Packers of fruit, bakery goods and other delicate items want a small collaborative arm to do the picking, with no bruises or marks. The goods are irregular and seldom lie central under the tool. Many lines have no compressed air, so the product is an electric gripper with soft fingers. Operators clean it at every break. They must be able to change a worn finger at the line without opening the housing, and to alter grip settings without plugging anything in.

It bolts to an ISO 9409-1-50-4-M6 flange: four M6 on a 50 mm circle, a 6 mm dowel at the same radius and a 31.5 H7 recess. It should also suit flanges with bolt circles from 31.5 to 63 mm. One M8 five-pole cable from the arm's controller brings the supply, two inputs and one "part held" output.

| Need | Target or limit |
|---|---|
| Volume | 200 a year |
| Payload | 1.5 kg, on a favourable shape |
| Between opposite fingertips | shuts to 25 mm, opens to 150 mm |
| Full stroke | 0.2 s |
| Mass | 1.5 kg at most (the arm lifts 3 kg with the load) |
| Housing with its cable socket | 145 mm across at most |
| Flange to fingertips | 210 mm at most |
| Supply | 24 V, 48 W |
| Duty | 10 picks a minute, goods held half the time, room at 5 to 30 °C |
| Hygiene | wiped and splashed; food-safe surfaces and grease |
| Finger change | 5 minutes, hand tools |

This is a premium tool: reliability and gentle handling come before cost, though cost still counts.

The maker is a small automation firm with CNC machines, printers and an assembly bench. Its suppliers cover castings, sheet work, plastics and rubber moulding, extrusions, coatings, circuit boards and catalogue parts.

**Design reasoning**

## What 1.5 kg asks of soft fingers

The load weighs 1.5 x 9.81 = 14.7 N. I assume a friction of 0.4 on dry goods. Three fingers would then each have to press with 14.7 / (3 x 0.4) = 12.3 N, and four with 9.2 N. Less pressure means fewer bruises, so I take four, at 90 degrees.

Rigid fingers with soft pads would touch irregular goods at a few points and would have pinned joints to clean. A finger that bends along its length wraps round the item and has no joint.

## One motor or four

One central motor could pull all four fingers through a yoke. It would need four times the torque, and the yoke would tie their travels together: with an item off centre, the first finger to touch takes the force. Four standard-size servos, 40 x 20 mm in the case, let each finger settle by itself. They stand upright as a pinwheel, each beside its finger's plane, inside a 113 mm bore. Each servo's current also shows when a part is held.

## The finger

It is 75 mm long and 20 x 20 mm in section, in food-grade silicone, with ribs on both faces and six grooves between them. Silicone alone would stretch under the pull. Inside it lies a TPU skeleton: a backbone 2 x 17 mm, and discs that keep two cords 4.5 mm either side of it.

A single cord with elastic return would spend grip force on its own spring, so one cord closes and the other opens. The finger is moulded in the curve it takes round an item about 90 mm across. From there each groove bends 11 degrees outward or nearly 10 inward, so the backbone works almost equally both ways.

The roots sit at a radius of 33.7 mm and splay 10 degrees. Fully open, opposite tips stand about 180 mm apart. Shut, neighbouring tips meet, with about 20 mm between opposite ones.

## Stroke, crank and rope

The six grooves turn 124 degrees in all, so a cord travels 4.5 x 2.16 rad = 9.7 mm. A spool would have to bend the rope tightly and would leave a wet rope running into the housing. A crank with two rigid rods avoids both.

The throw is 7.5 mm, which needs asin(4.87 / 7.5) = 40.5 degrees each way. A 5 mm throw would need 77 degrees and end with a lever of 1.1 mm, close to dead centre. A 10 mm throw would need 1.0 N m for 100 N of pull, half the servo's 2 N m stall torque; 7.5 mm needs 0.75 N m.

At the ends of the swing the lever falls to 7.5 x cos 40.5° = 5.7 mm. The pull there is 1.19 / 0.0057 = about 210 N at the board's current limit, and 2 / 0.0057 = about 350 N at stall. The rest of the path is sized for 350 N:

- The 1.2 mm stainless rope breaks at 1100 N, three times that.
- The swaged ends hold 800 N, 2.3 times.
- The backbone carries 350 / (2 x 17) = 10 MPa, and bending in a grip adds about 8: 18 of 50.
- The bronze rod end carries 350 / 4.15 mm² = 84 MPa in its 2.3 mm neck; even soft bar yields only at about 130.

These sums leave out fatigue and wear, to be tested at 600 picks an hour.

The crank sits on the servo's spline. Its far end runs in a plain bearing in the servo carrier, so the servo's shaft is not left to take the pull as an overhung load.

## What reaches the pad

A cord pull of 100 N gives 0.45 N m at each groove, or about 0.40 after a tenth is lost to friction. Over the roughly 50 mm from the first groove to the contact, that is 8 N. Four pads then hold 4 x 8 x 0.4 = 13 N by friction, short of the 14.7 N even before the arm accelerates. At full payload the tips must therefore also reach under the item. At the current limit a pad can press with about 17 N near the end of the swing; whether that marks the goods is to be tested.

## Moving rods through a washed wall

Eight stainless rods, 5 mm in diameter, pass the base plate. Each runs in an acetal bush with a greased NBR O-ring above a short guiding land, on which the rod can rock as the crank turns. The two bushes of a finger lean 2.5 degrees to either side of the finger's own tilt, each toward its crank pin.

The cords stay outside the seals. Each ends in a barrel nipple in a keyhole in its rod. When a grip shortens the finger, the idle cord's nipple can rise 4 mm there, so the rope stays straight.

## Housing and flange

Two 5 mm plates close a 119 mm sleeve. Between its ends the sleeve's wall is thinned from 3 to 2.5 mm, which saves 31 g. Four pillars, 0.15 mm short, let the plate screws clamp it. O-rings seal the plates and the pillar screws.

Bolting the housing straight to the arm would put the M6 heads inside the sealed space. Instead a separate adapter ring bolts on first, with slots for every bolt circle asked for. The gripper's boss then enters it and is held by four radial screws that are reached from outside. A loose centring ring fits the 31.5 mm recess and lifts out for other flanges.

## Processes at 200 a year

Die-casting tools would not pay, and simpler castings would still need machining on nearly every fitting face. Most metal parts are therefore turned or milled from bar and tube, chiefly 6061, which asks for round outlines and pockets open to a cutter. The side plates are laser-cut sheet. Fingers and skeletons are moulded, because that encloses the cords in one grooved soft body. Both moulds part in the plane of the cords, and the skeleton has 0.7 degrees of draft.

Servos, ropes, seals, bearings, connector, lamp and antenna are bought.

## Heat, supply and leads

At 0.79 A a holding servo turns between 0.79² x 3.5 Ω = 2.2 W and 0.79 x 7.4 V = 5.8 W into heat. The aluminium carrier leads this to the base plate, at an estimated 3 K/W.

One board above the servos feeds them and cuts their supply above 1.25 A each. Servo leads plug in at its edge. The leads from the socket have a slack loop, so that their plug can be lifted out of the sleeve's open top. Settings go by radio, which a metal can blocks, so a sealed antenna stands under the base plate.

## Assembly and service

1. Pins, bushes, antenna and carriers go on the base plate.
2. Each servo goes in with its crank and rod ends already fitted.
3. Holders follow, then the rods from below, tapered end first, then fingers and side plates.
4. Board, pillars, sleeve and top plate close the housing.

For a finger change, the drive is parked near mid-stroke, where the rods stand clear of the finger's root, and one thumbscrew frees the cover plate, the side plate over the rod bays. The finger and its nipples slide out sideways. A driver in the rod's slit then resets cord tension, 0.5 mm a turn.

The cover plates also come off for cleaning at every break, and two screws in each would make eight. So a cover plate's inner end tucks under the head of a side screw that stays in, set half a turn short of tight. That 0.22 mm of play lets the outer end lift 3.6 mm; the captive thumbscrew there needs 3 mm to leave its thread.

## Check against the brief

| Target | Verdict |
|---|---|
| 200 a year | not shown yet; the processes suit it, but the machine hours for some 50 turned or milled parts a gripper must be worked out |
| 1.5 kg payload | to be tested; friction alone gives about 13 N of the 14.7 N, so a full load needs a shape the tips can reach under, and what they carry there on a moving arm must be worked out first |
| 25 to 150 mm between tips | met, about 20 to 180 mm |
| 0.2 s stroke | 81° / 545°/s = 0.15 s unloaded; loaded, to be tested |
| 1.5 kg mass | to be weighed; the parts add up to 1.45 kg, which leaves 50 g for wires, cords and what is soldered to the board; with a plain 3 mm sleeve it would be 1.48 kg |
| 145 mm across | met, 130.5 mm over the socket |
| 210 mm long | met, 99 + 85 = 184 mm |
| Flanges | met, by slots and loose centring ring; the pressed dowel must come out where a flange has no hole for it |
| 24 V, 48 W | met, about 42 W with all servos at their limit; the five poles take the supply, two inputs and the output |
| Duty | to be tested; a long full grip warms the housing, and easing the grip could drop a part; at 60 °C the board therefore keeps its grip until the part is set down, and rests before the next pick, which would miss the 10 a minute; holding half the time gives off 4 to 12 W, and how hot that makes the housing at 30 °C has to be calculated |
| Hygiene | to be tested; the grease is NSF H1, but proof that silicone, TPU and the bare sleeve are food-safe is still to be had; the sliding seals are the likeliest leak, and the rod bays need a cover plate off for cleaning; eight screws at every break would be too many, so those four plates hook on at the inner end, where fingertips have no room, and take one captive thumbscrew at the outer end |
| 5 minute finger change | to be tested |
| Cost | not costed; four servos and many machined parts make it dear, so a unit cost is needed before release |

There is no brake: the servos already reach within 1.5 mm of the sleeve, and the mass limit leaves less than 50 g for all four. Losing the supply drops the part, so the arm's controller must keep it on wherever that is the greater hazard. A torn cable, a blown fuse or the board's cut-out at 80 °C defeats that, so where a falling item could hurt someone, people must be kept from under its path. This stays open: the buyer has yet to say whether that is possible beside a collaborative arm. If not, the drives need brakes, with room and mass found for them.

design.py (build123d, millimetres) builds the pieces and their assembly, and ends with product, the parts list, where each made piece names the folder of its shop programs. Its other words: bodies: what moves as one, the first standing still; joins: how the copies of a body hold; joints: a tree, each at 0 in the pose drawn; loose: taken away before the rest moves; loops: pins that close a linkage; couples: gears, screws, belts and cables; cables: drawn only; order: each copy with the way it comes from, and how far; show: about six seconds of the product at work; stands: false if it is held, hung or bolted down; mounted: what a wall, door or bench holds; along: threaded on before the wire is fixed; prop: only held or worked on; hosted: borne by the machine named in part_of; part_of: the larger machine; limbs: a latch, tab or flap that bends as part of its piece; yearly: how many are made in a year; spec: the ratings, loads, sizes and flows of such a product; drives: what moves each axis; tools: tool points with their payload. Part 1 of 2:

FILE: design.py
"""Four-finger electric soft gripper: four servos in a sealed can curl four silicone fingers by cranks, pull rods and opposed cords."""
import math
from functools import cache, partial

from build123d import *


# Housing. Heights count from the sleeve's lower edge; a finger module lies along +x and is repeated round z.
FINGERS = {"right": 0, "back": 90, "left": 180, "front": 270}
QUARTERS = list(FINGERS.values())
SLEEVE_D, SLEEVE_H = 119, 84
SLEEVE_BORE = 113  # 3 mm wall at each end
SLEEVE_WAIST, SHOULDER_H = 114, 5  # between these two shoulders the wall is thinned to 2.5 mm
SEAT_D = 116  # the step that takes a plate at each end
PLATE_T = 5
PLATE_D = SEAT_D - 0.1
EDGE, LEAD_IN = 0.3, 0.5
SEAL_CORD, GROOVE_W, GROOVE_D = 1.5, 2, 113.6  # O-rings 113 x 1.5, squeezed 20%
PILLAR_R, PILLAR_ANGLE = 51, -27
NIP = 0.15  # the pillars are so much short, so that the plates always clamp the sleeve
PILLAR_D, PILLAR_L = 9.52, SLEEVE_H - 2 * PLATE_T - NIP  # 3/8 inch bar
PILLAR_THREAD, PILLAR_DRILL = 11, 13.5
PILLAR_SEAL_D, PILLAR_SEAL_CORD, GLAND_D, GLAND_H = 4, 1.5, 7.8, 1.1  # an O-ring round each plate screw, squeezed 27% below and 17% above
KEY_AT, KEY_NOTCH, KEY_NOTCH_H = (0, 54.5), 5.8, 3.5  # a screw's head in a notch of the lower shoulder clocks the sleeve
LOCATOR_D, LOCATOR_L, LOCATOR_SEAT, LOCATOR_HOLE, LOCATOR_DEPTH = 3, 8, 2.97, 3.1, 3.5  # two pins in the base plate place each holder and carrier
M3_CLEAR, M4_CLEAR, M6_CLEAR = 3.4, 4.5, 6.6
M3_SINK, M4_SINK = 7.2, 9.4
M3_HEAD, M4_HEAD = 6.72, 8.96  # ISO 10642
RECESS_D, RECESS_H = 90, 2  # headroom over the board

# Arm side: slots take ISO 9409-1 flanges with bolt circles of 31.5 to 63; ring, dowel and screws suit ISO 9409-1-50-4-M6.
ADAPTER_D, ADAPTER_H = 86, 15
ADAPTER_BEVEL, ADAPTER_BEVEL_H = 3, 2.5
POCKET_D, POCKET_H = 76, 10
BOSS_D, BOSS_BORE, BOSS_H = POCKET_D - 0.05, 62, 9.5
BOSS_LAND, BOSS_RELIEF = 2, 0.5  # it fits on a short land at the radial screws only, so it can't wedge when offered tilted
BOSS_GAP, BOSS_GAP_Z = 13, 2  # room for screws and washers on the 63 circle
LOCK_ANGLE, LOCK_Z = PILLAR_ANGLE + 45, 6.5
SLOT_FROM, SLOT_TO = 31.5 / 2, 63 / 2
FLANGE_R, DOWEL_D, DOWEL_L, DOWEL_HOLE = 25, 6, 10, 5.97
DOWEL_ANGLE = LOCK_ANGLE + 180
PILOT_D, PILOT_H = 31.5 - 0.02, 3
PILOT_SEAT, PILOT_SEAT_H, PILOT_BORE, PILOT_PLAY = 20, 4.5, 14, 0.06
M6_WASHER_T = 1.6

# Connector and lamp, on one line of the wall.
PORT_ANGLE = 180
CONNECTOR_Z, LAMP_Z = SLEEVE_H - 19, SLEEVE_H - 56
SPOT_D, SPOT_R = 16, 58.5
CONNECTOR_D, LAMP_D, PORT_PLAY = 8, 5, 0.2  # M8 x 0.5 and M5 x 0.5 panel threads
CONNECTOR_IN, CONNECTOR_OUT, LAMP_IN = 9, 12.5, 11
CONNECTOR_FLANGE, CONNECTOR_FLATS, CONNECTOR_FLANGE_H = 12, 11, 1.5
PLUG_R, PLUG_NUT_L, PLUG_ELBOW, PLUG_H, PLUG_BEVEL = 67, 6, 17.5, 26.5, 2.5
CABLE_D = 5

# Finger holder. u runs outward along its slanted face, w up from that face.
SPLAY = 10
SEAT_X, SEAT_Z = 33.7, -14.8
HOLDER_L, HOLDER_W, HOLDER_CORNER = 39, 20.2, 3
SIDE_T = 0.91
SIDE_SCREW_U, SIDE_SCREW_W, SIDE_CLEAR = 15, 6, 2.9
COVER_END = 0.5 - SIDE_SCREW_U  # the cover plate ends beside its inner screw, so that it can tilt out from under the head
THUMB_D, THUMB_H, THUMB_L, THUMB_WAIST_D, THUMB_WAIST_L = 8, 6, 5, 1.9, 2
SIDE_THREAD, SIDE_DRILL = 4.8, 5.6
HOLDER_SCREWS = (18, 47.5)
HOLDER_CBORE, HOLDER_GRIP = 6, 7.5
HOLDER_LOCATORS = [(18.5, 6.5), (42.5, 6.5)]
NECK, NECK_H, HEAD, HEAD_H, LIP, ROOT_PLAY = 13.4, 1.6, 19, 3.2, 0.5, 0.15  # the root's T, and its play in the slot
ROOT_H, SLOT_LEAD = NECK_H + HEAD_H, 0.4
BAY_W, BAY_BACK = 7.6, 3.2  # a bay for each pull rod, open behind the cover plate

# Finger: a root rib, five free ribs and the wedge's heel, each leaning outward by its angle.
FINGER_L, FINGER_W, FINGER_T, WEB_T = 75, 20, 20, 10
RIB_LEAN = (SPLAY, 24, 35, 35, 26, 14, 0)
RIB_PITCH, RIB_R, ROOT_RIB_R = 8.7, 2.1, 2.6
VALLEY_R, VALLEY_SQUEEZE = 1.5, 0.04  # a groove's radius, and how much of it each degree of curl takes
HEEL_R, TIP_R = 0.8, 0.4
HEEL = len(RIB_LEAN) - 1
WEDGE_L = FINGER_L - ROOT_RIB_R - HEEL * RIB_PITCH
CHORD_LEAN = 25  # the finger's own z axis, from root to heel
# Each cord is a 7 x 19 stainless rope, breaking at 1100 N. Its PTFE liner stays in, moves with it and starts clear of the rod
CORD_D, LINER_D = 1.2, 1.6
CORD_U, CHANNEL_D, RIDGE_D = 4.5, 1.8, 3.7
MOUTH_D, MOUTH_H = 3.2, 2  # each channel flares where it leaves the root
WELL_D, WELL_H = 6.5, 1.5  # a well over each mouth takes the rod's end at the bottom of its stroke
NIPPLE_D, NIPPLE_L = 3, 2.5  # a barrel swaged on the cord's upper end
# The skeleton is polyurethane elastomer, Shore 55D: 150 MPa stiff, 50 MPa strong, 450% at break. In free air a groove bends 11 degrees at most.
# In a grip the finger takes an S and the last groove bends 15 to 25 degrees, until its ribs meet: 6.5% strain, 8 MPa, and 3 MPa of thrust
BACKBONE_T, BACKBONE_W, BACKBONE_BEND, DRAFT = 2, 17, 15, 0.7
DISC, DISC_T, ROOT_SUNK = 15, 2, 0.3
BLOCK_L, BLOCK_TOP, BLOCK_T, BLOCK_W, BLOCK_BEVEL = 12.6, 1.3, 5.6, 14, 1.1  # the block in the heel that takes the cords' pull
ANCHOR_D, ANCHOR_L, ANCHOR_W = 3, 14, -1.5  # both cords are swaged in this pin as in their nipples, and the block is moulded round it
ANCHOR_U, ANCHOR_HOLE = (BLOCK_L - ANCHOR_L) / 2, CORD_D + 0.1  # its inner end stands out of the block, for the mould to hold
NAIL_U, NAIL_W, NAIL_ROOT, NAIL_TIP, NAIL_WIDE = -7, -14, 3, 1.5, 15  # the backbone's end in the wedge
PEG_D, PEG_SEAT, PEG_RIBS = 1.5, 0.5, (2, 4, HEEL)  # the ends of these pegs sit in the silicone's mould and hold the skeleton there, white on white
# The curl of the six grooves is lumped at the second and the fifth. The tips meet at 27 degrees, and the rest is squeeze
KNUCKLE, TIP_KNUCKLE = 2, 5
CURL_OPEN, CURL_SHUT = -33, 29

# Drive: the servo rocks a crank, whose two rods pull the closing and the opening cord in turn
SERVO_L, SERVO_W, SERVO_H, SERVO_SHAFT = 40, 20, 36.5, 10  # a standard-size servo, upright
LUG_L, LUG_T, LUG_BELOW, LUG_HOLES, LUG_HOLE = 54, 2.5, 7, (10, 48), 4.5
SERVO_NOSE, COLLAR_H = 1.5, 0.5
SPLINE_D, SPLINE_ROOT, SPLINE_TEETH, SPLINE_L, SPLINE_PLAY = 5.9, 5.5, 25, 4, 0.06
CRANK_W, CRANK_R, CRANK_D = 63, 7.5, 20  # its axis above the holder's face, its throw, which keeps it well off dead centre, and its disc
HUB_T, FORK_W, CHEEK_T, FORK_FLOOR = 4.5, 5.3, 2.3, 4.2
CRANK_L = HUB_T + FORK_W + CHEEK_T
CRANK_PIN_D, CRANK_PIN_L, CRANK_PIN_SEAT, EYE_D = 2.5, 12, 2.48, 2.53
JOURNAL_D, JOURNAL_L = 4.96, 4.2
BEARING_BORE, BEARING_D, BEARING_PRESS, BEARING_L, BEARING_FLANGE, BEARING_FLANGE_T, END_PLAY = 5, 6, 0.05, 3.5, 10, 0.5, 0.2
ROD_D, ROD_L, ROD_THREAD, ROD_DRILL = 5, 49.5, 9.5, 11.5
ROD_LEAD_ANGLE, ROD_LEAD_L, ROD_TIP_R, ROD_BLEND_R = 15, 2, 0.2, 1  # the upper end enters its O-ring by a lead-in to ISO 3601-2, both edges rounded
ROD_TIP_D = ROD_D - 2 * ROD_LEAD_L * math.tan(math.radians(ROD_LEAD_ANGLE))
KEYHOLE_D, KEYHOLE_Z, KEYHOLE_SLIT = NIPPLE_D + 0.1, 3.2, CORD_D + 0.2
KEYHOLE_RISE, KEYHOLE_BACK = 4, NIPPLE_L / 2 + 0.1  # a grip shortens the finger: the idle cord's nipple rises in its keyhole, and the rope stays straight
END_TOP, END_NECK, END_STUD, END_RELIEF, END_RELIEF_D = 3, 3.5, 9, 1.1, 2.3
ROD_GAP = 1.5  # thread left for setting the cord's tension
GUIDE_U, GUIDE_Z = 4.6, PLATE_T - 0.9  # where each rod's bush stands on its seat
GUIDE_FAN = 2.5  # the two bushes lean apart, each toward its crank pin
BUSH_D, BUSH_PRESS, BUSH_L, BUSH_FLANGE, BUSH_H, BUSH_SPOT = 7.5, 0.08, 3.5, 8.8, 8.3, 9
BUSH_CONE = 118  # its shoulder sits in the cone that the spotting drill leaves
BUSH_GRIP, BARB_D, BARB_SPOT, BARB_PLAY, BARB_LAND, BARB_NOSE = 2.6, 7.85, 8, 0.15, 0.15, 7.3  # its barb springs out under the reamed seat and holds it against the seal's drag
BUSH_BORE, BUSH_LIP, BUSH_LAND, BUSH_LAND_Z, BUSH_LAND_H = 5.9, 5.7, 5.1, 4.5, 1.3  # the rod rocks 1.5 degrees each way on this short land, above its keyhole
ROD_SEAL_CORD, ROD_GLAND_D, ROD_GLAND_H = 1, 6.6, 1.5  # O-ring 5 x 1, squeezed 20%
CRANK_Y = -HUB_T - FORK_W / 2
SERVO_Y = CRANK_Y - COLLAR_H - SERVO_NOSE
LUG_Y = SERVO_Y - LUG_BELOW
HOOK_Y = CRANK_Y + CRANK_L + END_PLAY + BEARING_FLANGE_T
CARRIER_W, CARRIER_TOP, BRIDGE_T, BRIDGE_R, HOOK_T, HOOK_BELOW = 26, 65, 6, 4.9, 3.5, 6
BRIDGE_RISE = 1  # the bridge's underside rises toward the hook, clear of the crank's rim
SERVO_PLAY, WINDOW_W, WINDOW_R, WINDOW_DEPTH = 0.8, 21.6, 2.5, 9  # the crank passes this window with both its rod ends
LUG_THREAD, LUG_DRILL = 7.5, 9
FOOT_L, FOOT_T, FOOT_SCREW_Y, FOOT_PITCH = 8, 3, -20.5, 19
POST_D, POST_THREAD, POST_DRILL = 7, 5.3, 6.2
# N m at the controller's holding current of 0.79 A, N m at the board's limit of 1.25 A, degrees a second unloaded
SERVO_WORKING, SERVO_PEAK, SERVO_SPEED = 0.75, 1.19, 545
PULL_OPEN, PULL_SHUT = (2 * CORD_U * math.radians(curl) for curl in (CURL_OPEN, CURL_SHUT))  # the closing cord's travel
CRANK_SWING = math.degrees(math.asin((PULL_SHUT - PULL_OPEN) / 2 / CRANK_R))  # each way from level
CRANK_AT = math.degrees(math.asin(-(PULL_SHUT + PULL_OPEN) / 2 / CRANK_R))
# Crank degrees for one degree at each of the two knuckles: with the crank level, which is the least, and over the whole stroke
LEAST_RATIO, MEAN_RATIO = 2 * CORD_U / CRANK_R, round(2 * CRANK_SWING / (CURL_SHUT - CURL_OPEN), 2)

# The antenna stands outside the metal, on the palm between the left and the back finger
ANTENNA_AT, ANTENNA_D, ANTENNA_H, ANTENNA_STUD, ANTENNA_STUD_L = (-24, 35), 19, 7, 6, 9.4

# Board
BOARD_D, BOARD_FLATS, BOARD_T, BOARD_Z = 90, 72, 1.6, 68.5  # its posts keep the sockets' legs clear of the carriers
BOARD_SCREW, BOARD_HOLE, COAX_HOLE = (23, -10), 3.2, 4
RADIO_AT = (-4, 15.5)
RADIO_SOCKET = (RADIO_AT[0] + 6.5, RADIO_AT[1] - 5.7)  # the module's U.FL socket
# JST side-entry sockets: poles, pitch, width, height, depth, pins behind the mouth. Their legs and the board's holes for them are left undrawn
XH3, XH5, PH2 = (3, 2.5, 9.9, 6.1, 11.5, 9.2), (5, 2.5, 14.9, 6.1, 11.5, 9.2), (2, 2, 5.9, 4.8, 7.6, 6.25)
SOCKET_WALL, PLUG_OUT, WIRE_D = 0.7, 2, 1.1
# Each socket: its kind, the way its mouth faces, and its place along that edge
SERVO_SOCKETS = [(XH3, a - 90, 20) for a in QUARTERS]
INPUT_SOCKET, LAMP_SOCKET = (XH5, PORT_ANGLE, 4), (PH2, PORT_ANGLE, -9)

ORANGE_D, ORANGE_Z, ORANGE_LIFT = 90, -70.5, 72
SLEEVE_Z = ORANGE_D / 2 - ORANGE_Z

UP = (Align.CENTER, Align.CENTER, Align.MIN)
DOWN = (Align.CENTER, Align.CENTER, Align.MAX)
FLIP = Rot(180, 0, 0)


def polar(r, angle):
    return r * math.cos(math.radians(angle)), r * math.sin(math.radians(angle))


def step(origin, lean, u, w):
    """The point u outward and w up from origin, in a frame that leans outward."""
    c, s = polar(1, lean)
    return origin[0] + u * c - w * s, origin[1] + u * s + w * c


def seat(u, w):
    """A point (x, z) of the finger module, from the middle of the holder's slanted face."""
    return step((SEAT_X, SEAT_Z), SPLAY, u, w)


def seat_x(u, z):
    """Where the line u of the holder passes the height z."""
    x0, z0 = seat(u, 0)
    return x0 - (z - z0) * math.tan(math.radians(SPLAY))


def rib(i, u=0, w=0):
    """A point (x, z) of the finger, from the middle of rib i."""
    at = step((0, 0), SPLAY - CHORD_LEAN, 0, -ROOT_RIB_R)
    for k in range(i):
        for lean in RIB_LEAN[k:k + 2]:
            at = step(at, lean - CHORD_LEAN, 0, -RIB_PITCH / 2)
    return step(at, RIB_LEAN[i] - CHORD_LEAN, u, w)


def groove(i, u=0):
    """A point of the finger in the groove above rib i."""
    return step(rib(i, 0, RIB_PITCH / 2), (RIB_LEAN[i - 1] + RIB_LEAN[i]) / 2 - CHORD_LEAN, u, 0)


def root(u, w):
    return rib(0, u, w + ROOT_RIB_R)


def rib_plane(i, w=0):
    x, z = rib(i, 0, w)
    return Pos(x, 0, z) * Rot(0, CHORD_LEAN - RIB_LEAN[i], 0)


def belt_runs(wheels):
    """The straights (start, end, way) of a belt laid anticlockwise round wheels (centre, radius); a negative radius is a hollow."""
    runs = []
    for (a, ra), (b, rb) in zip(wheels, wheels[1:] + wheels[:1]):
        a, b = Vector(a), Vector(b)
        way = (b - a).normalized().rotate(Axis.Z, math.degrees(math.asin((ra - rb) / (b - a).length)))
        right = Vector(way.Y, -way.X)
        runs.append((a + right * ra, b + right * rb, way))
    return runs


def belt(wheels):
    """The face inside that belt."""
    runs, edges = belt_runs(wheels), []
    for (start, end, way), (following, _, _) in zip(runs, runs[1:] + runs[:1]):
        edges.append(Edge.make_line(start, end))
        if (following - end).length > 1e-6:
            edges.append(Edge.make_tangent_arc(end, way, following))
    return Face(Wire(edges))


def t_wheels(place, low, play=0, lead=0):
    """The T of a finger's root, from its outer neck at the height low over the head to its inner neck. Play lies beside and under the head."""
    neck, r = NECK / 2 + play, HEAD_H / 2
    half = [(neck + lead, low, 0), (neck + LIP, NECK_H - 2 * play - LIP, lead - LIP), (HEAD / 2 - r, NECK_H + r - play, r + play + lead)]
    return [(place(u, w), r) for u, w, r in half] + [(place(-u, w), r) for u, w, r in half[::-1]]


def bush_place(s):
    """The bush of the closing (s = -1) or opening rod leans with the holder, and toward its crank pin."""
    return Pos(seat_x(s * GUIDE_U, GUIDE_Z), 0, GUIDE_Z) * Rot(0, s * GUIDE_FAN - SPLAY, 0)


def cone_z(d):
    """The height at which a bush's seat is d across."""
    return (d - BUSH_D) / 2 / math.tan(math.radians(BUSH_CONE / 2))


def rod_place(s):
    """A rod hangs from its crank pin and passes the land of its bush."""
    u, w = polar(s * CRANK_R, -CRANK_AT)
    (x, z), land = seat(u, CRANK_W + w), (bush_place(s) * Pos(0, 0, PIVOT_Z)).position
    return Pos(x, 0, z) * Rot(0, math.degrees(math.atan2(x - land.X, z - land.Z)), 0)


FOOT = rib_plane(0, ROOT_RIB_R)
ANCHOR = rib_plane(HEEL, ANCHOR_W) * Pos(ANCHOR_U, 0)
ANCHOR_HOLES = [ANCHOR_L / 2 - ANCHOR_U + s * CORD_U for s in (-1, 1)]  # from the pin's inner end
PILLARS = [polar(PILLAR_R, PILLAR_ANGLE + a) for a in QUARTERS]
SIDE_SCREWS = [seat(u, SIDE_SCREW_W) for u in (-SIDE_SCREW_U, SIDE_SCREW_U)]
CRANK_X, CRANK_Z = seat(0, CRANK_W)
SERVO_Z = CRANK_Z + SERVO_SHAFT - SERVO_L / 2
LUG_SCREWS = [(CRANK_X + i * LUG_HOLES[0] / 2, SERVO_Z + k * LUG_HOLES[1] / 2) for i in (-1, 1) for k in (-1, 1)]
FOOT_SCREWS = [(CRANK_X + i * FOOT_PITCH / 2, FOOT_SCREW_Y) for i in (-1, 1)]
FOOT_LOCATORS = [(x, (LUG_Y + SERVO_Y) / 2) for x, _ in FOOT_SCREWS]
PIVOT_Z, GLAND_Z = BUSH_LAND_Z + BUSH_LAND_H / 2, BUSH_LAND_Z + BUSH_LAND_H
BARB_Z = -BUSH_GRIP - cone_z(BARB_D) - BARB_PLAY
ROD_Z = -END_NECK - ROD_GAP - ROD_L  # a rod's lower end, from its crank pin


def all_round(points):
    """Points (x, y) of one finger module, repeated for all four."""
    return [step((0, 0), a, x, y) for a in QUARTERS for x, y in points]


def plate_rim():
    """The edge of both plates from underside to top, with its O-ring groove."""
    r, low, high = PLATE_D / 2, (PLATE_T - GROOVE_W) / 2, (PLATE_T + GROOVE_W) / 2
    return [(r - EDGE, 0), (r, EDGE), (r, low), (GROOVE_D / 2, low), (GROOVE_D / 2, high), (r, high), (r, PLATE_T - EDGE), (r - EDGE, PLATE_T)]


def make_sleeve():
    r, bore, step_r = SLEEVE_D / 2, SLEEVE_BORE / 2, SEAT_D / 2
    end = [(SLEEVE_WAIST / 2, PLATE_T + SHOULDER_H), (bore, PLATE_T + SHOULDER_H), (bore, PLATE_T), (step_r, PLATE_T), (step_r, LEAD_IN), (step_r + EDGE, 0), (r - EDGE, 0), (r, EDGE)]
    with BuildPart() as sleeve:
        with BuildSketch(Plane.XZ):
            Polygon(*end, *[(x, SLEEVE_H - z) for x, z in end[::-1]], align=None)
        revolve(axis=Axis.Z)
        with BuildSketch(Plane.YZ.offset(-SPOT_R)):
            with Locations((0, CONNECTOR_Z)):
                Circle(SPOT_D / 2)
        extrude(amount=SPOT_R - r, mode=Mode.SUBTRACT)
        with BuildSketch(Plane.YZ):
            for z, d in ((CONNECTOR_Z, CONNECTOR_D), (LAMP_Z, LAMP_D)):
                with Locations((0, z)):
                    Circle((d + PORT_PLAY) / 2)
        extrude(amount=-r, mode=Mode.SUBTRACT)
        with Locations((*KEY_AT, PLATE_T)):
            Cylinder(KEY_NOTCH / 2, KEY_NOTCH_H, align=UP, mode=Mode.SUBTRACT)
    return sleeve.part


def make_top_plate():
    top, r, bore = PLATE_T + BOSS_H, BOSS_D / 2, BOSS_BORE / 2
    low, high, waist = PLATE_T + LOCK_Z - BOSS_LAND / 2, PLATE_T + LOCK_Z + BOSS_LAND / 2, r - BOSS_RELIEF
    with BuildPart() as plate:
        with BuildSketch(Plane.XZ):
            Polygon((0, RECESS_H), (RECESS_D / 2, RECESS_H), (RECESS_D / 2, 0), *plate_rim(), (waist, PLATE_T), (waist, low), (r, low), (r, high),
                    (waist, top), (bore + EDGE, top), (bore, top - EDGE), (bore, PLATE_T), (0, PLATE_T), align=None)
        revolve(axis=Axis.Z)
        with BuildSketch(Plane.XY.offset(PLATE_T + BOSS_GAP_Z)):
            with PolarLocations((r + bore) / 2, 4, PILLAR_ANGLE):
                Rectangle(BOSS_GAP, BOSS_GAP)
        extrude(amount=BOSS_H, mode=Mode.SUBTRACT)
        with Locations(*[(x, y, PLATE_T) for x, y in PILLARS]):
            CounterSinkHole(M4_CLEAR / 2, M4_SINK / 2, counter_sink_angle=90)
        with Locations(*[radial(LOCK_ANGLE + a, r, PLATE_T + LOCK_Z) for a in QUARTERS]):
            Hole(3 / 2, r - bore + 1)
    return plate.part


def make_base_plate():
    """It closes the sleeve from below and carries all four finger modules"""
    with BuildPart() as plate:
        with BuildSketch(Plane.XZ):
            Polygon((0, 0), *plate_rim(), (0, PLATE_T), align=None)
        revolve(axis=Axis.Z)
        with Locations(*[Pos(x, y) * FLIP for x, y in PILLARS]):
            CounterSinkHole(M4_CLEAR / 2, M4_SINK / 2, counter_sink_angle=90)
        with Locations(KEY_AT, *all_round([*[(x, 0) for x in HOLDER_SCREWS], *FOOT_SCREWS])):
            Hole(3 / 2)
        with Locations(*[(x, y, PLATE_T) for x, y in all_round(HOLDER_LOCATORS + FOOT_LOCATORS)]):
            CounterSinkHole(LOCATOR_SEAT / 2, LOCATOR_D / 2 + EDGE, counter_sink_angle=90)
        with Locations(ANTENNA_AT):
            Hole((ANTENNA_STUD + PORT_PLAY) / 2)
        with Locations(*[Rot(0, 0, a) * bush_place(s) for a in QUARTERS for s in (-1, 1)]):
            Hole(BUSH_D / 2, 2 * PLATE_T)
            with Locations((0, 0, cone_z(BUSH_SPOT))):
                Cone(BUSH_D / 2, BUSH_SPOT / 2, cone_z(BUSH_SPOT), align=DOWN, mode=Mode.SUBTRACT)
                Cylinder(BUSH_SPOT / 2, PLATE_T, align=UP, mode=Mode.SUBTRACT)
            with Locations((0, 0, -BUSH_GRIP - cone_z(BARB_SPOT))):
                Cone(BARB_SPOT / 2, BUSH_D / 2, cone_z(BARB_SPOT), align=UP, mode=Mode.SUBTRACT)
                Cylinder(BARB_SPOT / 2, PLATE_T, align=DOWN, mode=Mode.SUBTRACT)
    return plate.part


def make_adapter_ring():
    r, pocket, bore = ADAPTER_D / 2, POCKET_D / 2, PILOT_SEAT / 2
    with BuildPart() as ring:
        with BuildSketch(Plane.XZ):
            Polygon((bore, POCKET_H), (pocket, POCKET_H), (pocket, LEAD_IN), (pocket + LEAD_IN, 0), (r - EDGE, 0), (r, EDGE),
                    (r, ADAPTER_H - ADAPTER_BEVEL_H), (r - ADAPTER_BEVEL, ADAPTER_H), (bore + EDGE, ADAPTER_H), (bore, ADAPTER_H - EDGE), align=None)
        revolve(axis=Axis.Z)
        with BuildSketch(Plane.XY.offset(POCKET_H)):
            with PolarLocations((SLOT_FROM + SLOT_TO) / 2, 4, PILLAR_ANGLE):
                SlotCenterToCenter(SLOT_TO - SLOT_FROM, M6_CLEAR)
        extrude(amount=ADAPTER_H, mode=Mode.SUBTRACT)
        with Locations((*polar(FLANGE_R, DOWEL_ANGLE), ADAPTER_H)):
            CounterSinkHole(DOWEL_HOLE / 2, DOWEL_D / 2 + EDGE, counter_sink_angle=90)
        with Locations(*[radial(LOCK_ANGLE + a, r, LOCK_Z) for a in QUARTERS]):
            Hole(M3_CLEAR / 2, r - pocket + 1)
            with Locations((0, 0, 1)):
                Cone(1, M3_SINK / 2 + 1, M3_SINK / 2, align=DOWN, mode=Mode.SUBTRACT)
    return ring.part


def make_centring_ring():
    """Its collar enters the 31.5 H7 recess of the arm's flange, which shuts it in; it lifts out for other flanges"""
    r, shank, bore = PILOT_D / 2, (PILOT_SEAT - PILOT_PLAY) / 2, PILOT_BORE / 2
    with BuildPart() as ring:
        with BuildSketch(Plane.XZ):
            Polygon((bore, -PILOT_SEAT_H), (shank - LEAD_IN, -PILOT_SEAT_H), (shank, LEAD_IN - PILOT_SEAT_H), (shank, 0), (r, 0),
                    (r, PILOT_H - LEAD_IN), (r - LEAD_IN, PILOT_H), (bore, PILOT_H), align=None)
        revolve(axis=Axis.Z)
    return ring.part


def make_pillar():
    with BuildPart() as pillar:
        Cylinder(PILLAR_D / 2, PILLAR_L, align=UP)
        chamfer(pillar.edges().filter_by(GeomType.CIRCLE), EDGE)
        with Locations(Pos(0, 0, PILLAR_L), FLIP):
            Hole(GLAND_D / 2, GLAND_H)
            Hole(4 / 2, PILLAR_THREAD)
            Hole(3.3 / 2, PILLAR_DRILL)
    return pillar.part


def holder_wheels():
    """The outline of holder and side plate: flat on top, slanted below, with two round corners."""
    end = HOLDER_L / 2
    return [((seat_x(end, 0), 0), 0), ((seat_x(-end, 0), 0), 0),
            *[(seat(u * (end - HOLDER_CORNER), HOLDER_CORNER), HOLDER_CORNER) for u in (-1, 1)]]


def make_finger_holder():
    """With the cover plate off, a finger slides out sideways, and its two nipples with it, out of the rods' keyholes."""
    with BuildPart() as holder:
        with BuildSketch(Plane.XZ):
            add(belt(holder_wheels()))
            add(belt(t_wheels(seat, -1, ROOT_PLAY)), mode=Mode.SUBTRACT)
        extrude(amount=HOLDER_W / 2, both=True)
        for lead in (SLOT_LEAD, 0):
            with BuildSketch(Plane.XZ.offset(HOLDER_W / 2 - SLOT_LEAD + lead)):
                add(belt(t_wheels(seat, -1, ROOT_PLAY, lead)))
        loft(ruled=True, mode=Mode.SUBTRACT)
        with BuildSketch(Plane.XZ.offset(-BAY_BACK)):
            with Locations(*[seat(s * GUIDE_U, ROOT_H - HEAD_H / 2 + HOLDER_W / 2) for s in (-1, 1)]):
                Rectangle(BAY_W, HOLDER_W, rotation=SPLAY)
        extrude(amount=HOLDER_W, mode=Mode.SUBTRACT)
        with Locations(*[Pos(x, 0, -HOLDER_GRIP) * FLIP for x in HOLDER_SCREWS]):
            Hole(M3_CLEAR / 2)
            Cylinder(HOLDER_CBORE / 2, HOLDER_W, align=UP, mode=Mode.SUBTRACT)
        with Locations(*HOLDER_LOCATORS):
            CounterSinkHole(LOCATOR_HOLE / 2, LOCATOR_HOLE / 2 + EDGE, LOCATOR_DEPTH, 90)
        with Locations(*[Pos(x, s * HOLDER_W / 2, z) * Rot(-90 * s, 0, 0) for x, z in SIDE_SCREWS for s in (-1, 1)]):
            Hole(2.5 / 2, SIDE_THREAD)
            Hole(2.05 / 2, SIDE_DRILL)
    return holder.part


def make_side_plate():
    with BuildPart() as plate:
        with BuildSketch():
            add(belt(holder_wheels()))
            with Locations(*SIDE_SCREWS):
                Circle(SIDE_CLEAR / 2, mode=Mode.SUBTRACT)
        extrude(amount=SIDE_T)
    return plate.part


def make_cover_plate():
    """The side plate over the rod bays. Its notched inner end tucks under a side screw's head; its outer hole is tapped M2.5 and keeps the thumbscrew by its waist"""
    with BuildPart() as plate:
        with BuildSketch():
            add(belt(holder_wheels()))
            with Locations(seat(COVER_END - HOLDER_L / 2, 0)):
                Rectangle(HOLDER_L, 2 * HOLDER_L, rotation=SPLAY, mode=Mode.SUBTRACT)
            with Locations(SIDE_SCREWS[0]):
                Circle(SIDE_CLEAR / 2, mode=Mode.SUBTRACT)
            with Locations(SIDE_SCREWS[1]):
                Circle(2.5 / 2, mode=Mode.SUBTRACT)
        extrude(amount=SIDE_T)
    return plate.part


def make_thumbscrew():
    """Six wide flutes give a grip that wipes clean"""
    r, waist, head = 2.5 / 2, THUMB_WAIST_D / 2, THUMB_D / 2
    with BuildPart() as screw:
        with BuildSketch(Plane.XZ):
            Polygon((0, -THUMB_L), (r - EDGE, -THUMB_L), (r, EDGE - THUMB_L), (r, -THUMB_WAIST_L), (waist, -THUMB_WAIST_L), (waist, 0),
                    (head, 0), (head, THUMB_H - EDGE), (head - EDGE, THUMB_H), (0, THUMB_H), align=None)
        revolve(axis=Axis.Z)
        with PolarLocations(head + 0.6, 6):
            Cylinder(1.2, THUMB_H, align=UP, mode=Mode.SUBTRACT)
    return screw.part


def along_finger(u, start, *end):
    """A smooth line down the finger, u outward of its backbone."""
    with BuildLine(Plane.XZ) as line:
        FilletPolyline(start, *[groove(i, u) for i in range(1, HEEL + 1) if RIB_LEAN[i] != RIB_LEAN[i - 1]], *end, radius=BACKBONE_BEND)
    return Wire(line.edges())


def round_along(path, d):
    return Solid.sweep(Face(Wire.make_circle(d / 2, Plane(path @ 0, z_dir=path % 0))), path)


@cache
def cord_ways(past=1):
    """The two cords' channels with their mouths and wells, and the room of their pin."""
    with BuildPart() as ways:
        for u in (-CORD_U, CORD_U):
            add(round_along(along_finger(u, root(u, ROOT_H + past), rib(HEEL, u, ANCHOR_W)), CHANNEL_D))
            with Locations(FOOT * Pos(u, 0, ROOT_H - WELL_H)):
                Cone(CHANNEL_D / 4, MOUTH_D / 2, MOUTH_H, align=DOWN)
                Cylinder(WELL_D / 2, WELL_H + past, align=UP)
        with Locations(ANCHOR):
            Cylinder(ANCHOR_D / 2, ANCHOR_L, rotation=(0, 90, 0))
    return ways.part


def backbone_wheels():
    """The backbone's outline: down its inner face and up its outer one."""
    def face(s):
        bends = [(i, math.copysign(BACKBONE_BEND, RIB_LEAN[i] - RIB_LEAN[i - 1])) for i in range(1, HEEL + 1) if RIB_LEAN[i] != RIB_LEAN[i - 1]]
        return [(root(s * BACKBONE_T / 2, 0), 0), *[(groove(i, r / math.cos(math.radians(RIB_LEAN[i] - RIB_LEAN[i - 1]) / 2)), BACKBONE_T / 2 - s * r) for i, r in bends],
                (rib(HEEL, s * BACKBONE_T / 2), 0)]
    return face(-1) + face(1)[::-1]


def slab(place, half, low, high):
    return [(place(u, w), 0) for u, w in ((-half, low), (half, low), (half, high), (-half, high))]


def drafted(wheels, height):
    """A wall that rises from the mould's parting plane."""
    with BuildPart() as wall:
        with BuildSketch(Plane.XZ):
            add(belt(wheels))
        extrude(amount=height)
        draft(wall.faces() - wall.faces().filter_by(Plane.XZ), Plane.XZ, DRAFT)
    return wall.part


@cache
def skeleton_body():
    """A flat backbone takes the cords' pull and the side load; a disc in each rib keeps the cords at their distance. Its bare root is the T"""
    inner, outer, low = -BLOCK_L / 2, BLOCK_L / 2, BLOCK_TOP - BLOCK_T
    block = [(inner, low), (outer - BLOCK_BEVEL, low), (outer, low + BLOCK_BEVEL), (outer, BLOCK_TOP), (inner, BLOCK_TOP)]
    outlines = [(t_wheels(root, -ROOT_SUNK), FINGER_W), ([(rib(HEEL, u, w), 0) for u, w in block], BLOCK_W),
                ([(rib(HEEL), NAIL_ROOT / 2), (rib(HEEL, NAIL_U, NAIL_W), NAIL_TIP / 2)], NAIL_WIDE), (backbone_wheels(), BACKBONE_W),
                (slab(root, CORD_U + CHANNEL_D, -ROOT_RIB_R, ROOT_SUNK), BACKBONE_W),
                *[(slab(partial(rib, i), DISC / 2, -DISC_T / 2, DISC_T / 2), BACKBONE_W) for i in range(1, HEEL)]]
    with BuildPart() as skeleton:
        for wheels, width in outlines:
            add(drafted(wheels, width / 2))
        with BuildSketch(Plane.XZ):
            with Locations(*[rib(i) for i in PEG_RIBS]):
                Circle(PEG_D / 2)
        extrude(amount=FINGER_W / 2 + PEG_SEAT)
        mirror(about=Plane.XZ)
    return skeleton.part


def make_finger_skeleton():
    with BuildPart() as skeleton:
        add(skeleton_body())
        add(cord_ways(), mode=Mode.SUBTRACT)
    return skeleton.part


@cache
def finger_body():
    """The silicone's outside: rounded ribs on both faces, a wedge with a flat pad, and a thin ridge over each cord."""
    def face(s):
        wheels = [(rib(0, s * (FINGER_T / 2 - ROOT_RIB_R)), ROOT_RIB_R)]
        for i in range(1, HEEL + 1):
            valley = VALLEY_R - s * VALLEY_SQUEEZE * (RIB_LEAN[i] - RIB_LEAN[i - 1])
            wheels += [(groove(i, s * (WEB_T / 2 + valley)), -valley), (rib(i, s * (FINGER_T / 2 - RIB_R)), RIB_R)]
        return wheels
    pad = [(rib(HEEL, HEEL_R - FINGER_T / 2, RIB_R - HEEL_R), HEEL_R), (rib(HEEL, TIP_R - FINGER_T / 2, TIP_R - WEDGE_L), TIP_R)]
    with BuildPart() as finger:
        with BuildSketch(Plane.XZ):
            add(belt([*face(-1)[:-1], *pad, *face(1)[::-1]]))
        extrude(amount=FINGER_W / 2, both=True)
        for u in (-CORD_U, CORD_U):
            add(round_along(along_finger(u, rib(0, u), rib(HEEL, u)), RIDGE_D))
    return finger.part


def make_finger():
    with BuildPart() as finger:
        add(finger_body())
        add(skeleton_body(), mode=Mode.SUBTRACT)
        add(cord_ways(), mode=Mode.SUBTRACT)
    return finger.part


def make_anchor_pin():
    """Each cord ends in a cross hole and is swaged there to hold 800 N; the dents of the swage are left undrawn"""
    with BuildPart() as pin:
        Cylinder(ANCHOR_D / 2, ANCHOR_L, align=UP)
        chamfer(pin.edges().filter_by(GeomType.CIRCLE), EDGE)
        with Locations(*[radial(0, ANCHOR_D / 2, z) for z in ANCHOR_HOLES]):
            Hole(ANCHOR_HOLE / 2)
    return pin.part


def make_rod_bush():
    """It guides a rod through the base plate; the O-ring pops in past its upper lip"""
    r, flange, bore, lip, land, gland = (BUSH_D + BUSH_PRESS) / 2, BUSH_FLANGE / 2, BUSH_BORE / 2, BUSH_LIP / 2, BUSH_LAND / 2, ROD_GLAND_D / 2
    with BuildPart() as bush:
        with BuildSketch(Plane.XZ):
            Polygon((bore, EDGE - BUSH_L), (bore + EDGE, -BUSH_L), (BARB_NOSE / 2, -BUSH_L), (BARB_D / 2, BARB_Z - BARB_LAND), (BARB_D / 2, BARB_Z),
                    (r, BARB_Z), (r, cone_z(2 * r)), (flange, cone_z(BUSH_FLANGE)),
                    (flange, BUSH_H), (lip + EDGE, BUSH_H), (lip, BUSH_H - EDGE), (lip, GLAND_Z + ROD_GLAND_H), (gland, GLAND_Z + ROD_GLAND_H),
                    (gland, GLAND_Z), (land, GLAND_Z), (land, BUSH_LAND_Z), (bore, BUSH_LAND_Z - LEAD_IN), align=None)
        revolve(axis=Axis.Z)
    return bush.part


def carrier_wheels():
    """The carrier's side view (y, z): foot, wall, bridge and the hook that comes down beyond the crank."""
    under, low, end = CARRIER_TOP - BRIDGE_T - BRIDGE_R, CRANK_Z - HOOK_BELOW, HOOK_Y + HOOK_T
    return [((LUG_Y - FOOT_L, PLATE_T), 0), ((SERVO_Y, PLATE_T), 0), ((SERVO_Y + BRIDGE_R, under), -BRIDGE_R), ((HOOK_Y - BRIDGE_R, under + BRIDGE_RISE), -BRIDGE_R),
            ((HOOK_Y, low), 0), ((end, low), 0), ((end, CARRIER_TOP), 0), ((LUG_Y, CARRIER_TOP), 0), ((LUG_Y, PLATE_T + FOOT_T), 0), ((LUG_Y - FOOT_L, PLATE_T + FOOT_T), 0)]


def make_servo_carrier():
    """It leads one servo's heat from the lugs to the base plate, bears the crank's far end, and carries a corner of the board"""
    with BuildPart() as carrier:
        with BuildSketch(Plane.YZ.offset(CRANK_X)):
            add(belt(carrier_wheels()))
        extrude(amount=CARRIER_W / 2, both=True)
        with Locations((*BOARD_SCREW, CARRIER_TOP)):
            Cylinder(POST_D / 2, BOARD_Z - CARRIER_TOP, align=UP)
        with Locations((*BOARD_SCREW, BOARD_Z)):
            Hole(3 / 2, POST_THREAD)
            Hole(2.5 / 2, POST_DRILL)
        with BuildSketch(Plane.XZ.offset(-LUG_Y)):
            with Locations((CRANK_X, SERVO_Z)):
                RectangleRounded(WINDOW_W, SERVO_L + SERVO_PLAY, WINDOW_R)
        extrude(amount=-WINDOW_DEPTH, mode=Mode.SUBTRACT)
        with Locations(*[Pos(x, LUG_Y, z) * Rot(90, 0, 0) for x, z in LUG_SCREWS]):
            Hole(4 / 2, LUG_THREAD)
            Hole(3.3 / 2, LUG_DRILL)
        with Locations(Pos(CRANK_X, HOOK_Y, CRANK_Z) * Rot(90, 0, 0)):
            CounterSinkHole(BEARING_D / 2, BEARING_D / 2 + EDGE, 2 * HOOK_T, 90)
        with Locations(*[(x, y, PLATE_T + FOOT_T) for x, y in FOOT_SCREWS]):
            Hole(M3_CLEAR / 2, FOOT_T)
        with Locations(*[Pos(x, y, PLATE_T) * FLIP for x, y in FOOT_LOCATORS]):
            CounterSinkHole(LOCATOR_HOLE / 2, LOCATOR_HOLE / 2 + EDGE, LOCATOR_DEPTH, 90)
    return carrier.part


def spline(play=0):
    """The corners of the servo's 25-tooth output spline."""
    return [polar(((SPLINE_ROOT if k % 2 else SPLINE_D) + play) / 2, k * 180 / SPLINE_TEETH) for k in range(2 * SPLINE_TEETH)]


def make_crank():
    """A forked disc on the servo's spline, shut in by the bearing on its journal. The fork opens toward +y"""
    r, journal, end = CRANK_D / 2, JOURNAL_D / 2, CRANK_L + JOURNAL_L
    with BuildPart() as crank:
        with BuildSketch(Plane.XZ):
            Polygon((0, 0), (r - EDGE, 0), (r, EDGE), (r, CRANK_L - EDGE), (r - EDGE, CRANK_L), (journal, CRANK_L), (journal, end - LEAD_IN), (journal - LEAD_IN, end), (0, end), align=None)
        revolve(axis=Axis.Z)
        with Locations((0, -FORK_FLOOR, HUB_T)):
            Box(CRANK_D, CRANK_D, FORK_W, align=(Align.CENTER, Align.MIN, Align.MIN), mode=Mode.SUBTRACT)
        with BuildSketch():
            Polygon(*spline(SPLINE_PLAY), align=None)
        extrude(amount=HUB_T, mode=Mode.SUBTRACT)
        with Locations(*[Pos(s * CRANK_R, 0) * FLIP for s in (-1, 1)]):
            CounterSinkHole(CRANK_PIN_SEAT / 2, CRANK_PIN_D / 2 + EDGE, counter_sink_angle=90)
    return crank.part


def make_rod_end():
    """A bronze eye on the crank pin; a nylon patch on its M3 stud keeps the rod as it is set"""
    r, stud, relief, tip = ROD_D / 2, 3 / 2, END_RELIEF_D / 2, -END_NECK - END_STUD
    with BuildPart() as end:
        with BuildSketch(Plane.XZ):
            Polygon((0, tip), (stud - EDGE, tip), (stud, tip + EDGE), (stud, -END_NECK - END_RELIEF), (relief, -END_NECK - END_RELIEF), (relief, -END_NECK),
                    (r, -END_NECK), (r, END_TOP - EDGE), (r - EDGE, END_TOP), (0, END_TOP), align=None)
        revolve(axis=Axis.Z)
        Cylinder(EYE_D / 2, 2 * ROD_D, rotation=(90, 0, 0), mode=Mode.SUBTRACT)
    return end.part


def make_pull_rod():
    """Its keyhole takes a cord's nipple from the bay's open side, and its back wall ties the two lips. With the finger out, a driver in the slit sets the tension, 0.5 mm a turn"""
    r = ROD_D / 2
    with BuildPart() as rod:
        with BuildSketch(Plane.XZ) as section:
            Polygon((0, 0), (r - EDGE, 0), (r, EDGE), (r, ROD_L - ROD_LEAD_L), (ROD_TIP_D / 2, ROD_L), (0, ROD_L), align=None)
            fillet(section.vertices().group_by(Axis.X)[-1].sort_by(Axis.Y)[-1], ROD_BLEND_R)
            fillet(section.vertices().group_by(Axis.Y)[-1].sort_by(Axis.X)[-1], ROD_TIP_R)
        revolve(axis=Axis.Z)
        with Locations((0, 0, ROD_L)):
            Hole(3 / 2, ROD_THREAD)
            Hole(2.5 / 2, ROD_DRILL)
        with Locations(Pos(0, -r, KEYHOLE_Z) * Rot(90, 0, 0)):
            CounterSinkHole(KEYHOLE_D / 2, KEYHOLE_D / 2 + LEAD_IN, r, 90)
        with BuildSketch(Plane.XZ.offset(-KEYHOLE_BACK)):
            with Locations((0, KEYHOLE_Z + KEYHOLE_RISE / 2)):
                SlotCenterToCenter(KEYHOLE_RISE, KEYHOLE_D, rotation=90)
        extrude(amount=ROD_D, mode=Mode.SUBTRACT)
        with Locations((0, KEYHOLE_SLIT / 2, 0)):
            Box(KEYHOLE_SLIT, ROD_D, KEYHOLE_Z, align=(Align.CENTER, Align.MAX, Align.MIN), mode=Mode.SUBTRACT)
    return rod.part


def socket_place(socket):
    """On the board: a socket's mouth lies at the edge and faces its own +x."""
    _, angle, along = socket
    return Rot(0, 0, angle) * Pos(BOARD_FLATS / 2, along, BOARD_T)


def poles(kind):
    return [(k - (kind[0] - 1) / 2) * kind[1] for k in range(kind[0])]


def make_control_board():
    with BuildPart() as board:
        with BuildSketch():
            Circle(BOARD_D / 2)
            Rectangle(BOARD_FLATS, BOARD_FLATS, mode=Mode.INTERSECT)
            Circle(COAX_HOLE / 2, mode=Mode.SUBTRACT)
            with Locations(*all_round([BOARD_SCREW])):
                Circle(BOARD_HOLE / 2, mode=Mode.SUBTRACT)
        extrude(amount=BOARD_T)
    return board.part


def radial(angle, r, z):
    """A place on a round wall, with its z pointing outward."""
    return Rot(0, 0, angle) * Pos(r, 0, z) * Rot(0, 90, 0)


# Bought parts, to their catalogue sizes.

def make_screw(d, length, head, head_d, head_h, key):
    with BuildPart() as screw:
        Cylinder(d / 2, length, align=DOWN)
        if head == "countersunk":
            Cone(d / 2, head_d / 2, head_h, align=DOWN)
        else:
            Cylinder(head_d / 2, head_h, align=UP)
            fillet(screw.edges().sort_by(Axis.Z)[-1], head_h * {"cap": 0.1, "pan": 0.5, "button": 0.8}[head])
        with BuildSketch(Plane.XY.offset(0 if head == "countersunk" else head_h)):
            if head == "pan":
                Rectangle(key, key / 4)
                Rectangle(key / 4, key)
            else:
                RegularPolygon(key / 2, 6, major_radius=False)
        extrude(amount=-0.6 * head_h, mode=Mode.SUBTRACT)
    return screw.part


def make_washer(bore, d, t):
    with BuildPart() as washer:
        Cylinder(d / 2, t, align=UP)
        Hole(bore / 2)
    return washer.part


def make_nut(d, flats, h):
    with BuildPart() as nut:
        with BuildSketch():
            RegularPolygon(flats / 2, 6, major_radius=False)
            Circle(d / 2, mode=Mode.SUBTRACT)
        extrude(amount=h)
    return nut.part


def make_dowel(d, length):
    with BuildPart() as dowel:
        Cylinder(d / 2, length, align=UP)
        chamfer(dowel.edges().filter_by(GeomType.CIRCLE), d / 10)
    return dowel.part


def make_o_ring(mean_d, cord):
    with BuildPart() as ring:
        Torus(mean_d / 2, cord / 2)
    return ring.part


def make_crank_bearing():
    """It is sold oversize for an H7 seat. Its origin is the back of the flange."""
    with BuildPart() as bearing:
        Cylinder((BEARING_D + BEARING_PRESS) / 2, BEARING_L - BEARING_FLANGE_T, align=UP)
        Cylinder(BEARING_FLANGE / 2, BEARING_FLANGE_T, align=DOWN)
        Hole(BEARING_BORE / 2)
    return bearing.part


def make_servo():
    """The output's axis is z, the gear cover lies at z = 0, and the case reaches along +y."""
    middle = SERVO_L / 2 - SERVO_SHAFT
    with BuildPart() as servo:
        with BuildSketch():
            with Locations((0, middle)):
                RectangleRounded(SERVO_W, SERVO_L, 1.5)
        extrude(amount=-SERVO_H)
        chamfer(servo.faces().sort_by(Axis.Z)[0].edges(), 1)
        with BuildSketch(Plane.XY.offset(-LUG_BELOW)):
            with Locations((0, middle)):
                RectangleRounded(SERVO_W - 1, LUG_L, 2)
                with GridLocations(*LUG_HOLES, 2, 2):
                    Circle(LUG_HOLE / 2, mode=Mode.SUBTRACT)
        extrude(amount=-LUG_T)
        Cylinder(6.5, SERVO_NOSE, align=UP)
        with Locations((0, -SERVO_SHAFT, 4 - SERVO_H)):
            Box(6, 2, 3.5)  # the lead's grommet
        with Locations((0, 0, SERVO_NOSE)):
            Hole(3, 8)
    return servo.part


def make_servo_output():
    """Its origin is the shoulder that the crank bears on."""
    with BuildPart() as output:
        Cylinder(2.97, 8, align=DOWN)
        Cylinder(4, COLLAR_H - 0.1, align=DOWN)
        with BuildSketch():
            Polygon(*spline(), align=None)
        extrude(amount=SPLINE_L)
        with Locations((0, 0, SPLINE_L)):
            Hole(3 / 2, 7.5)
    return output.part


def make_connector():
    """IEC 61076-2-104, M8 male, five poles; its flange seals on the spot face."""
    with BuildPart() as connector:
        with BuildSketch():
            Circle(CONNECTOR_FLANGE / 2)
            Rectangle(CONNECTOR_FLATS, CONNECTOR_FLANGE, mode=Mode.INTERSECT)
        extrude(amount=CONNECTOR_FLANGE_H)
        Cylinder(CONNECTOR_D / 2, CONNECTOR_IN, align=DOWN)
        Cylinder(CONNECTOR_D / 2, CONNECTOR_OUT, align=UP)
        with Locations((0, 0, CONNECTOR_OUT)):
            Hole(2.9, 6)
            with PolarLocations(1.7, 5):
                Cylinder(0.4, 6, align=DOWN)
    return connector.part


def make_plug_nut():
    with BuildPart() as nut:
        Cylinder(5, PLUG_NUT_L, align=UP)
        chamfer(nut.edges().filter_by(GeomType.CIRCLE), 0.4)
        with Locations((0, 0, 1)):
            with PolarLocations(5.2, 16):
                Cylinder(0.5, PLUG_NUT_L, align=UP, mode=Mode.SUBTRACT)
        Hole(CONNECTOR_D / 2)
    return nut.part

def make_plug():
    """The moulded elbow: z runs out from the wall, and the cable leaves toward -x."""
    with BuildPart() as tail:
        with BuildSketch(Plane.XY):
            Polygon((0, 0), (0, 4.7), (-16, 4.7), (-16.5, 4.3), (2.5 - PLUG_H, 3.7), (2.5 - PLUG_H, 4.1), (0.5 - PLUG_H, 4.1), (-PLUG_H, 3.6), (-PLUG_H, 0), align=None)
        revolve(axis=Axis.X)
        with BuildSketch(Plane.XZ.offset(4.4), Plane.XZ.offset(-4.9)):
            with Locations((-10, 0)):
                RectangleRounded(8, 3, 0.8)
        extrude(amount=0.5, mode=Mode.SUBTRACT)
        with Locations(*[Rot(45 + a, 0, 0) * Pos(-20, 0, 4) for a in QUARTERS]):
            Hole(0.5, 0.6)
    with BuildPart() as plug:
        with Locations((0, 0, PLUG_NUT_L)):
            Cylinder(5.1, PLUG_ELBOW + 4.8 - PLUG_NUT_L, align=UP)
        fillet(plug.edges().filter_by(GeomType.CIRCLE), 0.8)
        with BuildSketch(Plane.YZ):
            back = PLUG_ELBOW + 4.8
            for s in (-1, 1):
                with Locations((s * 5.1, back)):
                    Rectangle(2 * PLUG_BEVEL, 2 * PLUG_BEVEL, rotation=45)
        extrude(amount=6, both=True, mode=Mode.SUBTRACT)
        with Locations((0, 0, PLUG_NUT_L)):
            Cylinder(CONNECTOR_D / 2, 2, align=DOWN)
        with Locations((0, 0, PLUG_ELBOW)):
            add(tail.part)
    return plug.part


def make_lamp_bezel():
    with BuildPart() as bezel:
        Cylinder(3, 4, align=UP)
        chamfer(bezel.edges().sort_by(Axis.Z)[-1], 0.4)
        Cylinder(LAMP_D / 2, LAMP_IN, align=DOWN)
        with Locations((0, 0, 4)):
            Hole(2.4, 3)
    return bezel.part


def make_lamp_lens():
    with BuildPart() as lens:
        with Locations((0, 0, 1)):
            Cylinder(2.4, 8, align=UP)
        fillet(lens.edges().sort_by(Axis.Z)[-1], 2.3)
    return lens.part


def make_socket(kind):
    _, _, width, height, depth, _ = kind
    with BuildPart() as socket:
        Box(depth, width, height, align=(Align.MAX, Align.CENTER, Align.MIN))
        with Locations((0, 0, height / 2)):
            Box(depth, width - 2 * SOCKET_WALL, height - 2 * SOCKET_WALL, mode=Mode.SUBTRACT)
        with Locations((-2.5, 0, height)):
            Box(1.5, 2, 2 * SOCKET_WALL, mode=Mode.SUBTRACT)  # the latch's window, on one side only: it keys the plug
    return socket.part


def make_lead_plug(kind):
    _, _, width, height, depth, _ = kind
    with BuildPart() as plug:
        with Locations((PLUG_OUT, 0, height / 2)):
            Box(depth / 2 + PLUG_OUT, width - 2 * SOCKET_WALL - 0.1, height - 2 * SOCKET_WALL - 0.1, align=(Align.MAX, Align.CENTER, Align.CENTER))
            Box(0.8, width, height - 2 * SOCKET_WALL - 0.1, align=(Align.MAX, Align.CENTER, Align.CENTER))
        with BuildSketch(Plane.XZ):
            Polygon((-3.1, height - SOCKET_WALL - 0.05), (-1.8, height - SOCKET_WALL - 0.05), (-1.8, height - 0.3), (-2.1, height - 0.3), align=None)
        extrude(amount=0.9, both=True)
    return plug.part


def make_antenna():
    """A sealed dome on a hollow stud; the base plate is its ground plane."""
    with BuildPart() as antenna:
        Cylinder(ANTENNA_D / 2, ANTENNA_H, align=DOWN)
        fillet(antenna.edges().sort_by(Axis.Z)[0], ANTENNA_H / 2)
        Cylinder(ANTENNA_STUD / 2, ANTENNA_STUD_L, align=UP)
    return antenna.part


def make_orange():
    with BuildPart() as orange:
        Sphere(ORANGE_D / 2)
    return orange.part


# Places
HOUSING = Pos(0, 0, SLEEVE_Z)
MODULES = [HOUSING * Rot(0, 0, a) for a in QUARTERS]
FINGER = Pos(SEAT_X, 0, SEAT_Z) * Rot(0, -CHORD_LEAN, 0)
SERVO = Pos(CRANK_X, SERVO_Y, CRANK_Z) * Rot(-90, 0, 0)
CRANK = Pos(CRANK_X, CRANK_Y, CRANK_Z) * Rot(-90, 0, 0) * Rot(0, 0, CRANK_AT - SPLAY)
PULLS = {"closing": -1, "opening": 1}
RODS = [m * rod_place(s) for m in MODULES for s in PULLS.values()]
BUSHES = [m * bush_place(s) for m in MODULES for s in PULLS.values()]
ANTENNA = HOUSING * Pos(*ANTENNA_AT)
BOARD = HOUSING * Pos(0, 0, BOARD_Z)
ADAPTER = HOUSING * Pos(0, 0, SLEEVE_H)
CONNECTOR = HOUSING * radial(PORT_ANGLE, SPOT_R, CONNECTOR_Z)
PLUG = HOUSING * radial(PORT_ANGLE, PLUG_R, CONNECTOR_Z)
LAMP = HOUSING * radial(PORT_ANGLE, SLEEVE_D / 2, LAMP_Z)
PLATE_SINK, LOCK_SINK = (M4_SINK - M4_HEAD) / 2, (M3_SINK - M3_HEAD) / 2


def inside_nut(flats, z):
    """A panel nut bears on the round bore along two of its flats."""
    return HOUSING * radial(PORT_ANGLE, math.sqrt((SLEEVE_WAIST / 2) ** 2 - (flats / 2) ** 2), z) * FLIP


if __name__ == "__main__":
    pillar, holder, side_plate, bush = make_pillar(), make_finger_holder(), make_side_plate(), make_rod_bush()
    cover_plate, thumbscrew = make_cover_plate(), make_thumbscrew()
    carrier, crank, bearing, rod_end, rod = make_servo_carrier(), make_crank(), make_crank_bearing(), make_rod_end(), make_pull_rod()
    finger, skeleton, servo, output = make_finger(), make_finger_skeleton(), make_servo(), make_servo_output()
    o_ring, pillar_seal = make_o_ring((SEAT_D + GROOVE_D) / 2, SEAL_CORD), make_o_ring(PILLAR_SEAL_D + PILLAR_SEAL_CORD, PILLAR_SEAL_CORD)
    plate_screw = make_screw(4, 12, "countersunk", M4_HEAD, 2.48, 2.5)
    lock_screw = make_screw(3, 10, "countersunk", M3_HEAD, 1.86, 2)
    flange_screw, flange_washer = make_screw(6, 14, "cap", 10, 6, 5), make_washer(6.4, 12, M6_WASHER_T)
    holder_screw = make_screw(3, 12, "cap", 5.5, 3, 2.5)
    carrier_screw = make_screw(3, 8, "button", 5.7, 1.65, 2)
    side_screw = make_screw(2.5, 5, "button", 4.7, 1.4, 1.5)
    board_screw = make_screw(3, 6, "pan", 5.6, 2.4, 3)
    servo_screw = make_screw(4, 8, "cap", 7, 4, 3)
    anchor, locator, crank_pin, nipple = make_anchor_pin(), make_dowel(LOCATOR_D, LOCATOR_L), make_dowel(CRANK_PIN_D, CRANK_PIN_L), make_dowel(NIPPLE_D, NIPPLE_L)
    rod_seal, servo_socket, servo_plug = make_o_ring((ROD_D + ROD_GLAND_D) / 2, ROD_SEAL_CORD), make_socket(XH3), make_lead_plug(XH3)
    assembly = Compound(children=[
        HOUSING * make_base_plate(),  # Base plate-1
        HOUSING * make_sleeve(),  # Sleeve-1
        ADAPTER * Pos(0, 0, -PLATE_T) * make_top_plate(),  # Top plate-1
        *[HOUSING * Pos(0, 0, z) * o_ring for z in (PLATE_T / 2, SLEEVE_H - PLATE_T / 2)],  # O-ring
        *[HOUSING * Pos(x, y, PLATE_T) * pillar for x, y in PILLARS],  # Pillar
        *[HOUSING * Pos(x, y, z) * pillar_seal for z in (PLATE_T + GLAND_H / 2, PLATE_T + PILLAR_L + (NIP - GLAND_H) / 2) for x, y in PILLARS],  # Pillar seal
        *[HOUSING * Pos(x, y, PLATE_SINK) * FLIP * plate_screw for x, y in PILLARS],  # Plate screw
        *[ADAPTER * Pos(x, y, -PLATE_SINK) * plate_screw for x, y in PILLARS],  # Plate screw
        HOUSING * Pos(*KEY_AT, PLATE_T) * make_screw(3, 5, "cap", 5.5, 3, 2.5),  # Key screw-1
        *[HOUSING * Pos(x, y, PLATE_T - LOCATOR_L) * locator for x, y in all_round(HOLDER_LOCATORS)],  # Locating pin
        *[HOUSING * Pos(x, y) * locator for x, y in all_round(FOOT_LOCATORS)],  # Locating pin
        ADAPTER * make_adapter_ring(),  # Adapter ring-1
        ADAPTER * Pos(0, 0, ADAPTER_H) * make_centring_ring(),  # Centring ring-1
        ADAPTER * Pos(*polar(FLANGE_R, DOWEL_ANGLE), POCKET_H) * make_dowel(DOWEL_D, DOWEL_L),  # Dowel-1
        *[ADAPTER * Pos(*polar(FLANGE_R, PILLAR_ANGLE + a), POCKET_H - M6_WASHER_T) * FLIP * flange_screw for a in QUARTERS],  # Flange screw
        *[ADAPTER * Pos(*polar(FLANGE_R, PILLAR_ANGLE + a), POCKET_H) * FLIP * flange_washer for a in QUARTERS],  # Flange washer
        *[ADAPTER * radial(LOCK_ANGLE + a, ADAPTER_D / 2 - LOCK_SINK, LOCK_Z) * lock_screw for a in QUARTERS],  # Radial screw
        *[m * holder for m in MODULES],  # Finger holder
        *[m * Pos(x, 0, -HOLDER_GRIP) * FLIP * holder_screw for m in MODULES for x in HOLDER_SCREWS],  # Holder screw
        *[m * Pos(0, HOLDER_W / 2 + SIDE_T) * Rot(90, 0, 0) * side_plate for m in MODULES],  # Side plate
        *[m * Pos(0, -HOLDER_W / 2) * Rot(90, 0, 0) * cover_plate for m in MODULES],  # Cover plate
        *[m * Pos(x, HOLDER_W / 2 + SIDE_T, z) * Rot(-90, 0, 0) * side_screw for m in MODULES for x, z in SIDE_SCREWS],  # Side screw
        *[m * Pos(x, -HOLDER_W / 2 - SIDE_T, z) * Rot(90, 0, 0) * side_screw for m in MODULES for x, z in SIDE_SCREWS[:1]],  # Side screw
        *[m * Pos(x, -HOLDER_W / 2 - SIDE_T, z) * Rot(90, 0, 0) * thumbscrew for m in MODULES for x, z in SIDE_SCREWS[1:]],  # Thumbscrew
        *[m * FINGER * finger for m in MODULES],  # Finger
        *[m * FINGER * skeleton for m in MODULES],  # Finger skeleton
        *[m * FINGER * ANCHOR * Rot(0, 90, 0) * Pos(0, 0, -ANCHOR_L / 2) * anchor for m in MODULES],  # Anchor pin
        *[place * Pos(0, NIPPLE_L / 2, ROD_Z + KEYHOLE_Z) * Rot(90, 0, 0) * nipple for place in RODS],  # Cord nipple
        *[place * bush for place in BUSHES],  # Rod bush
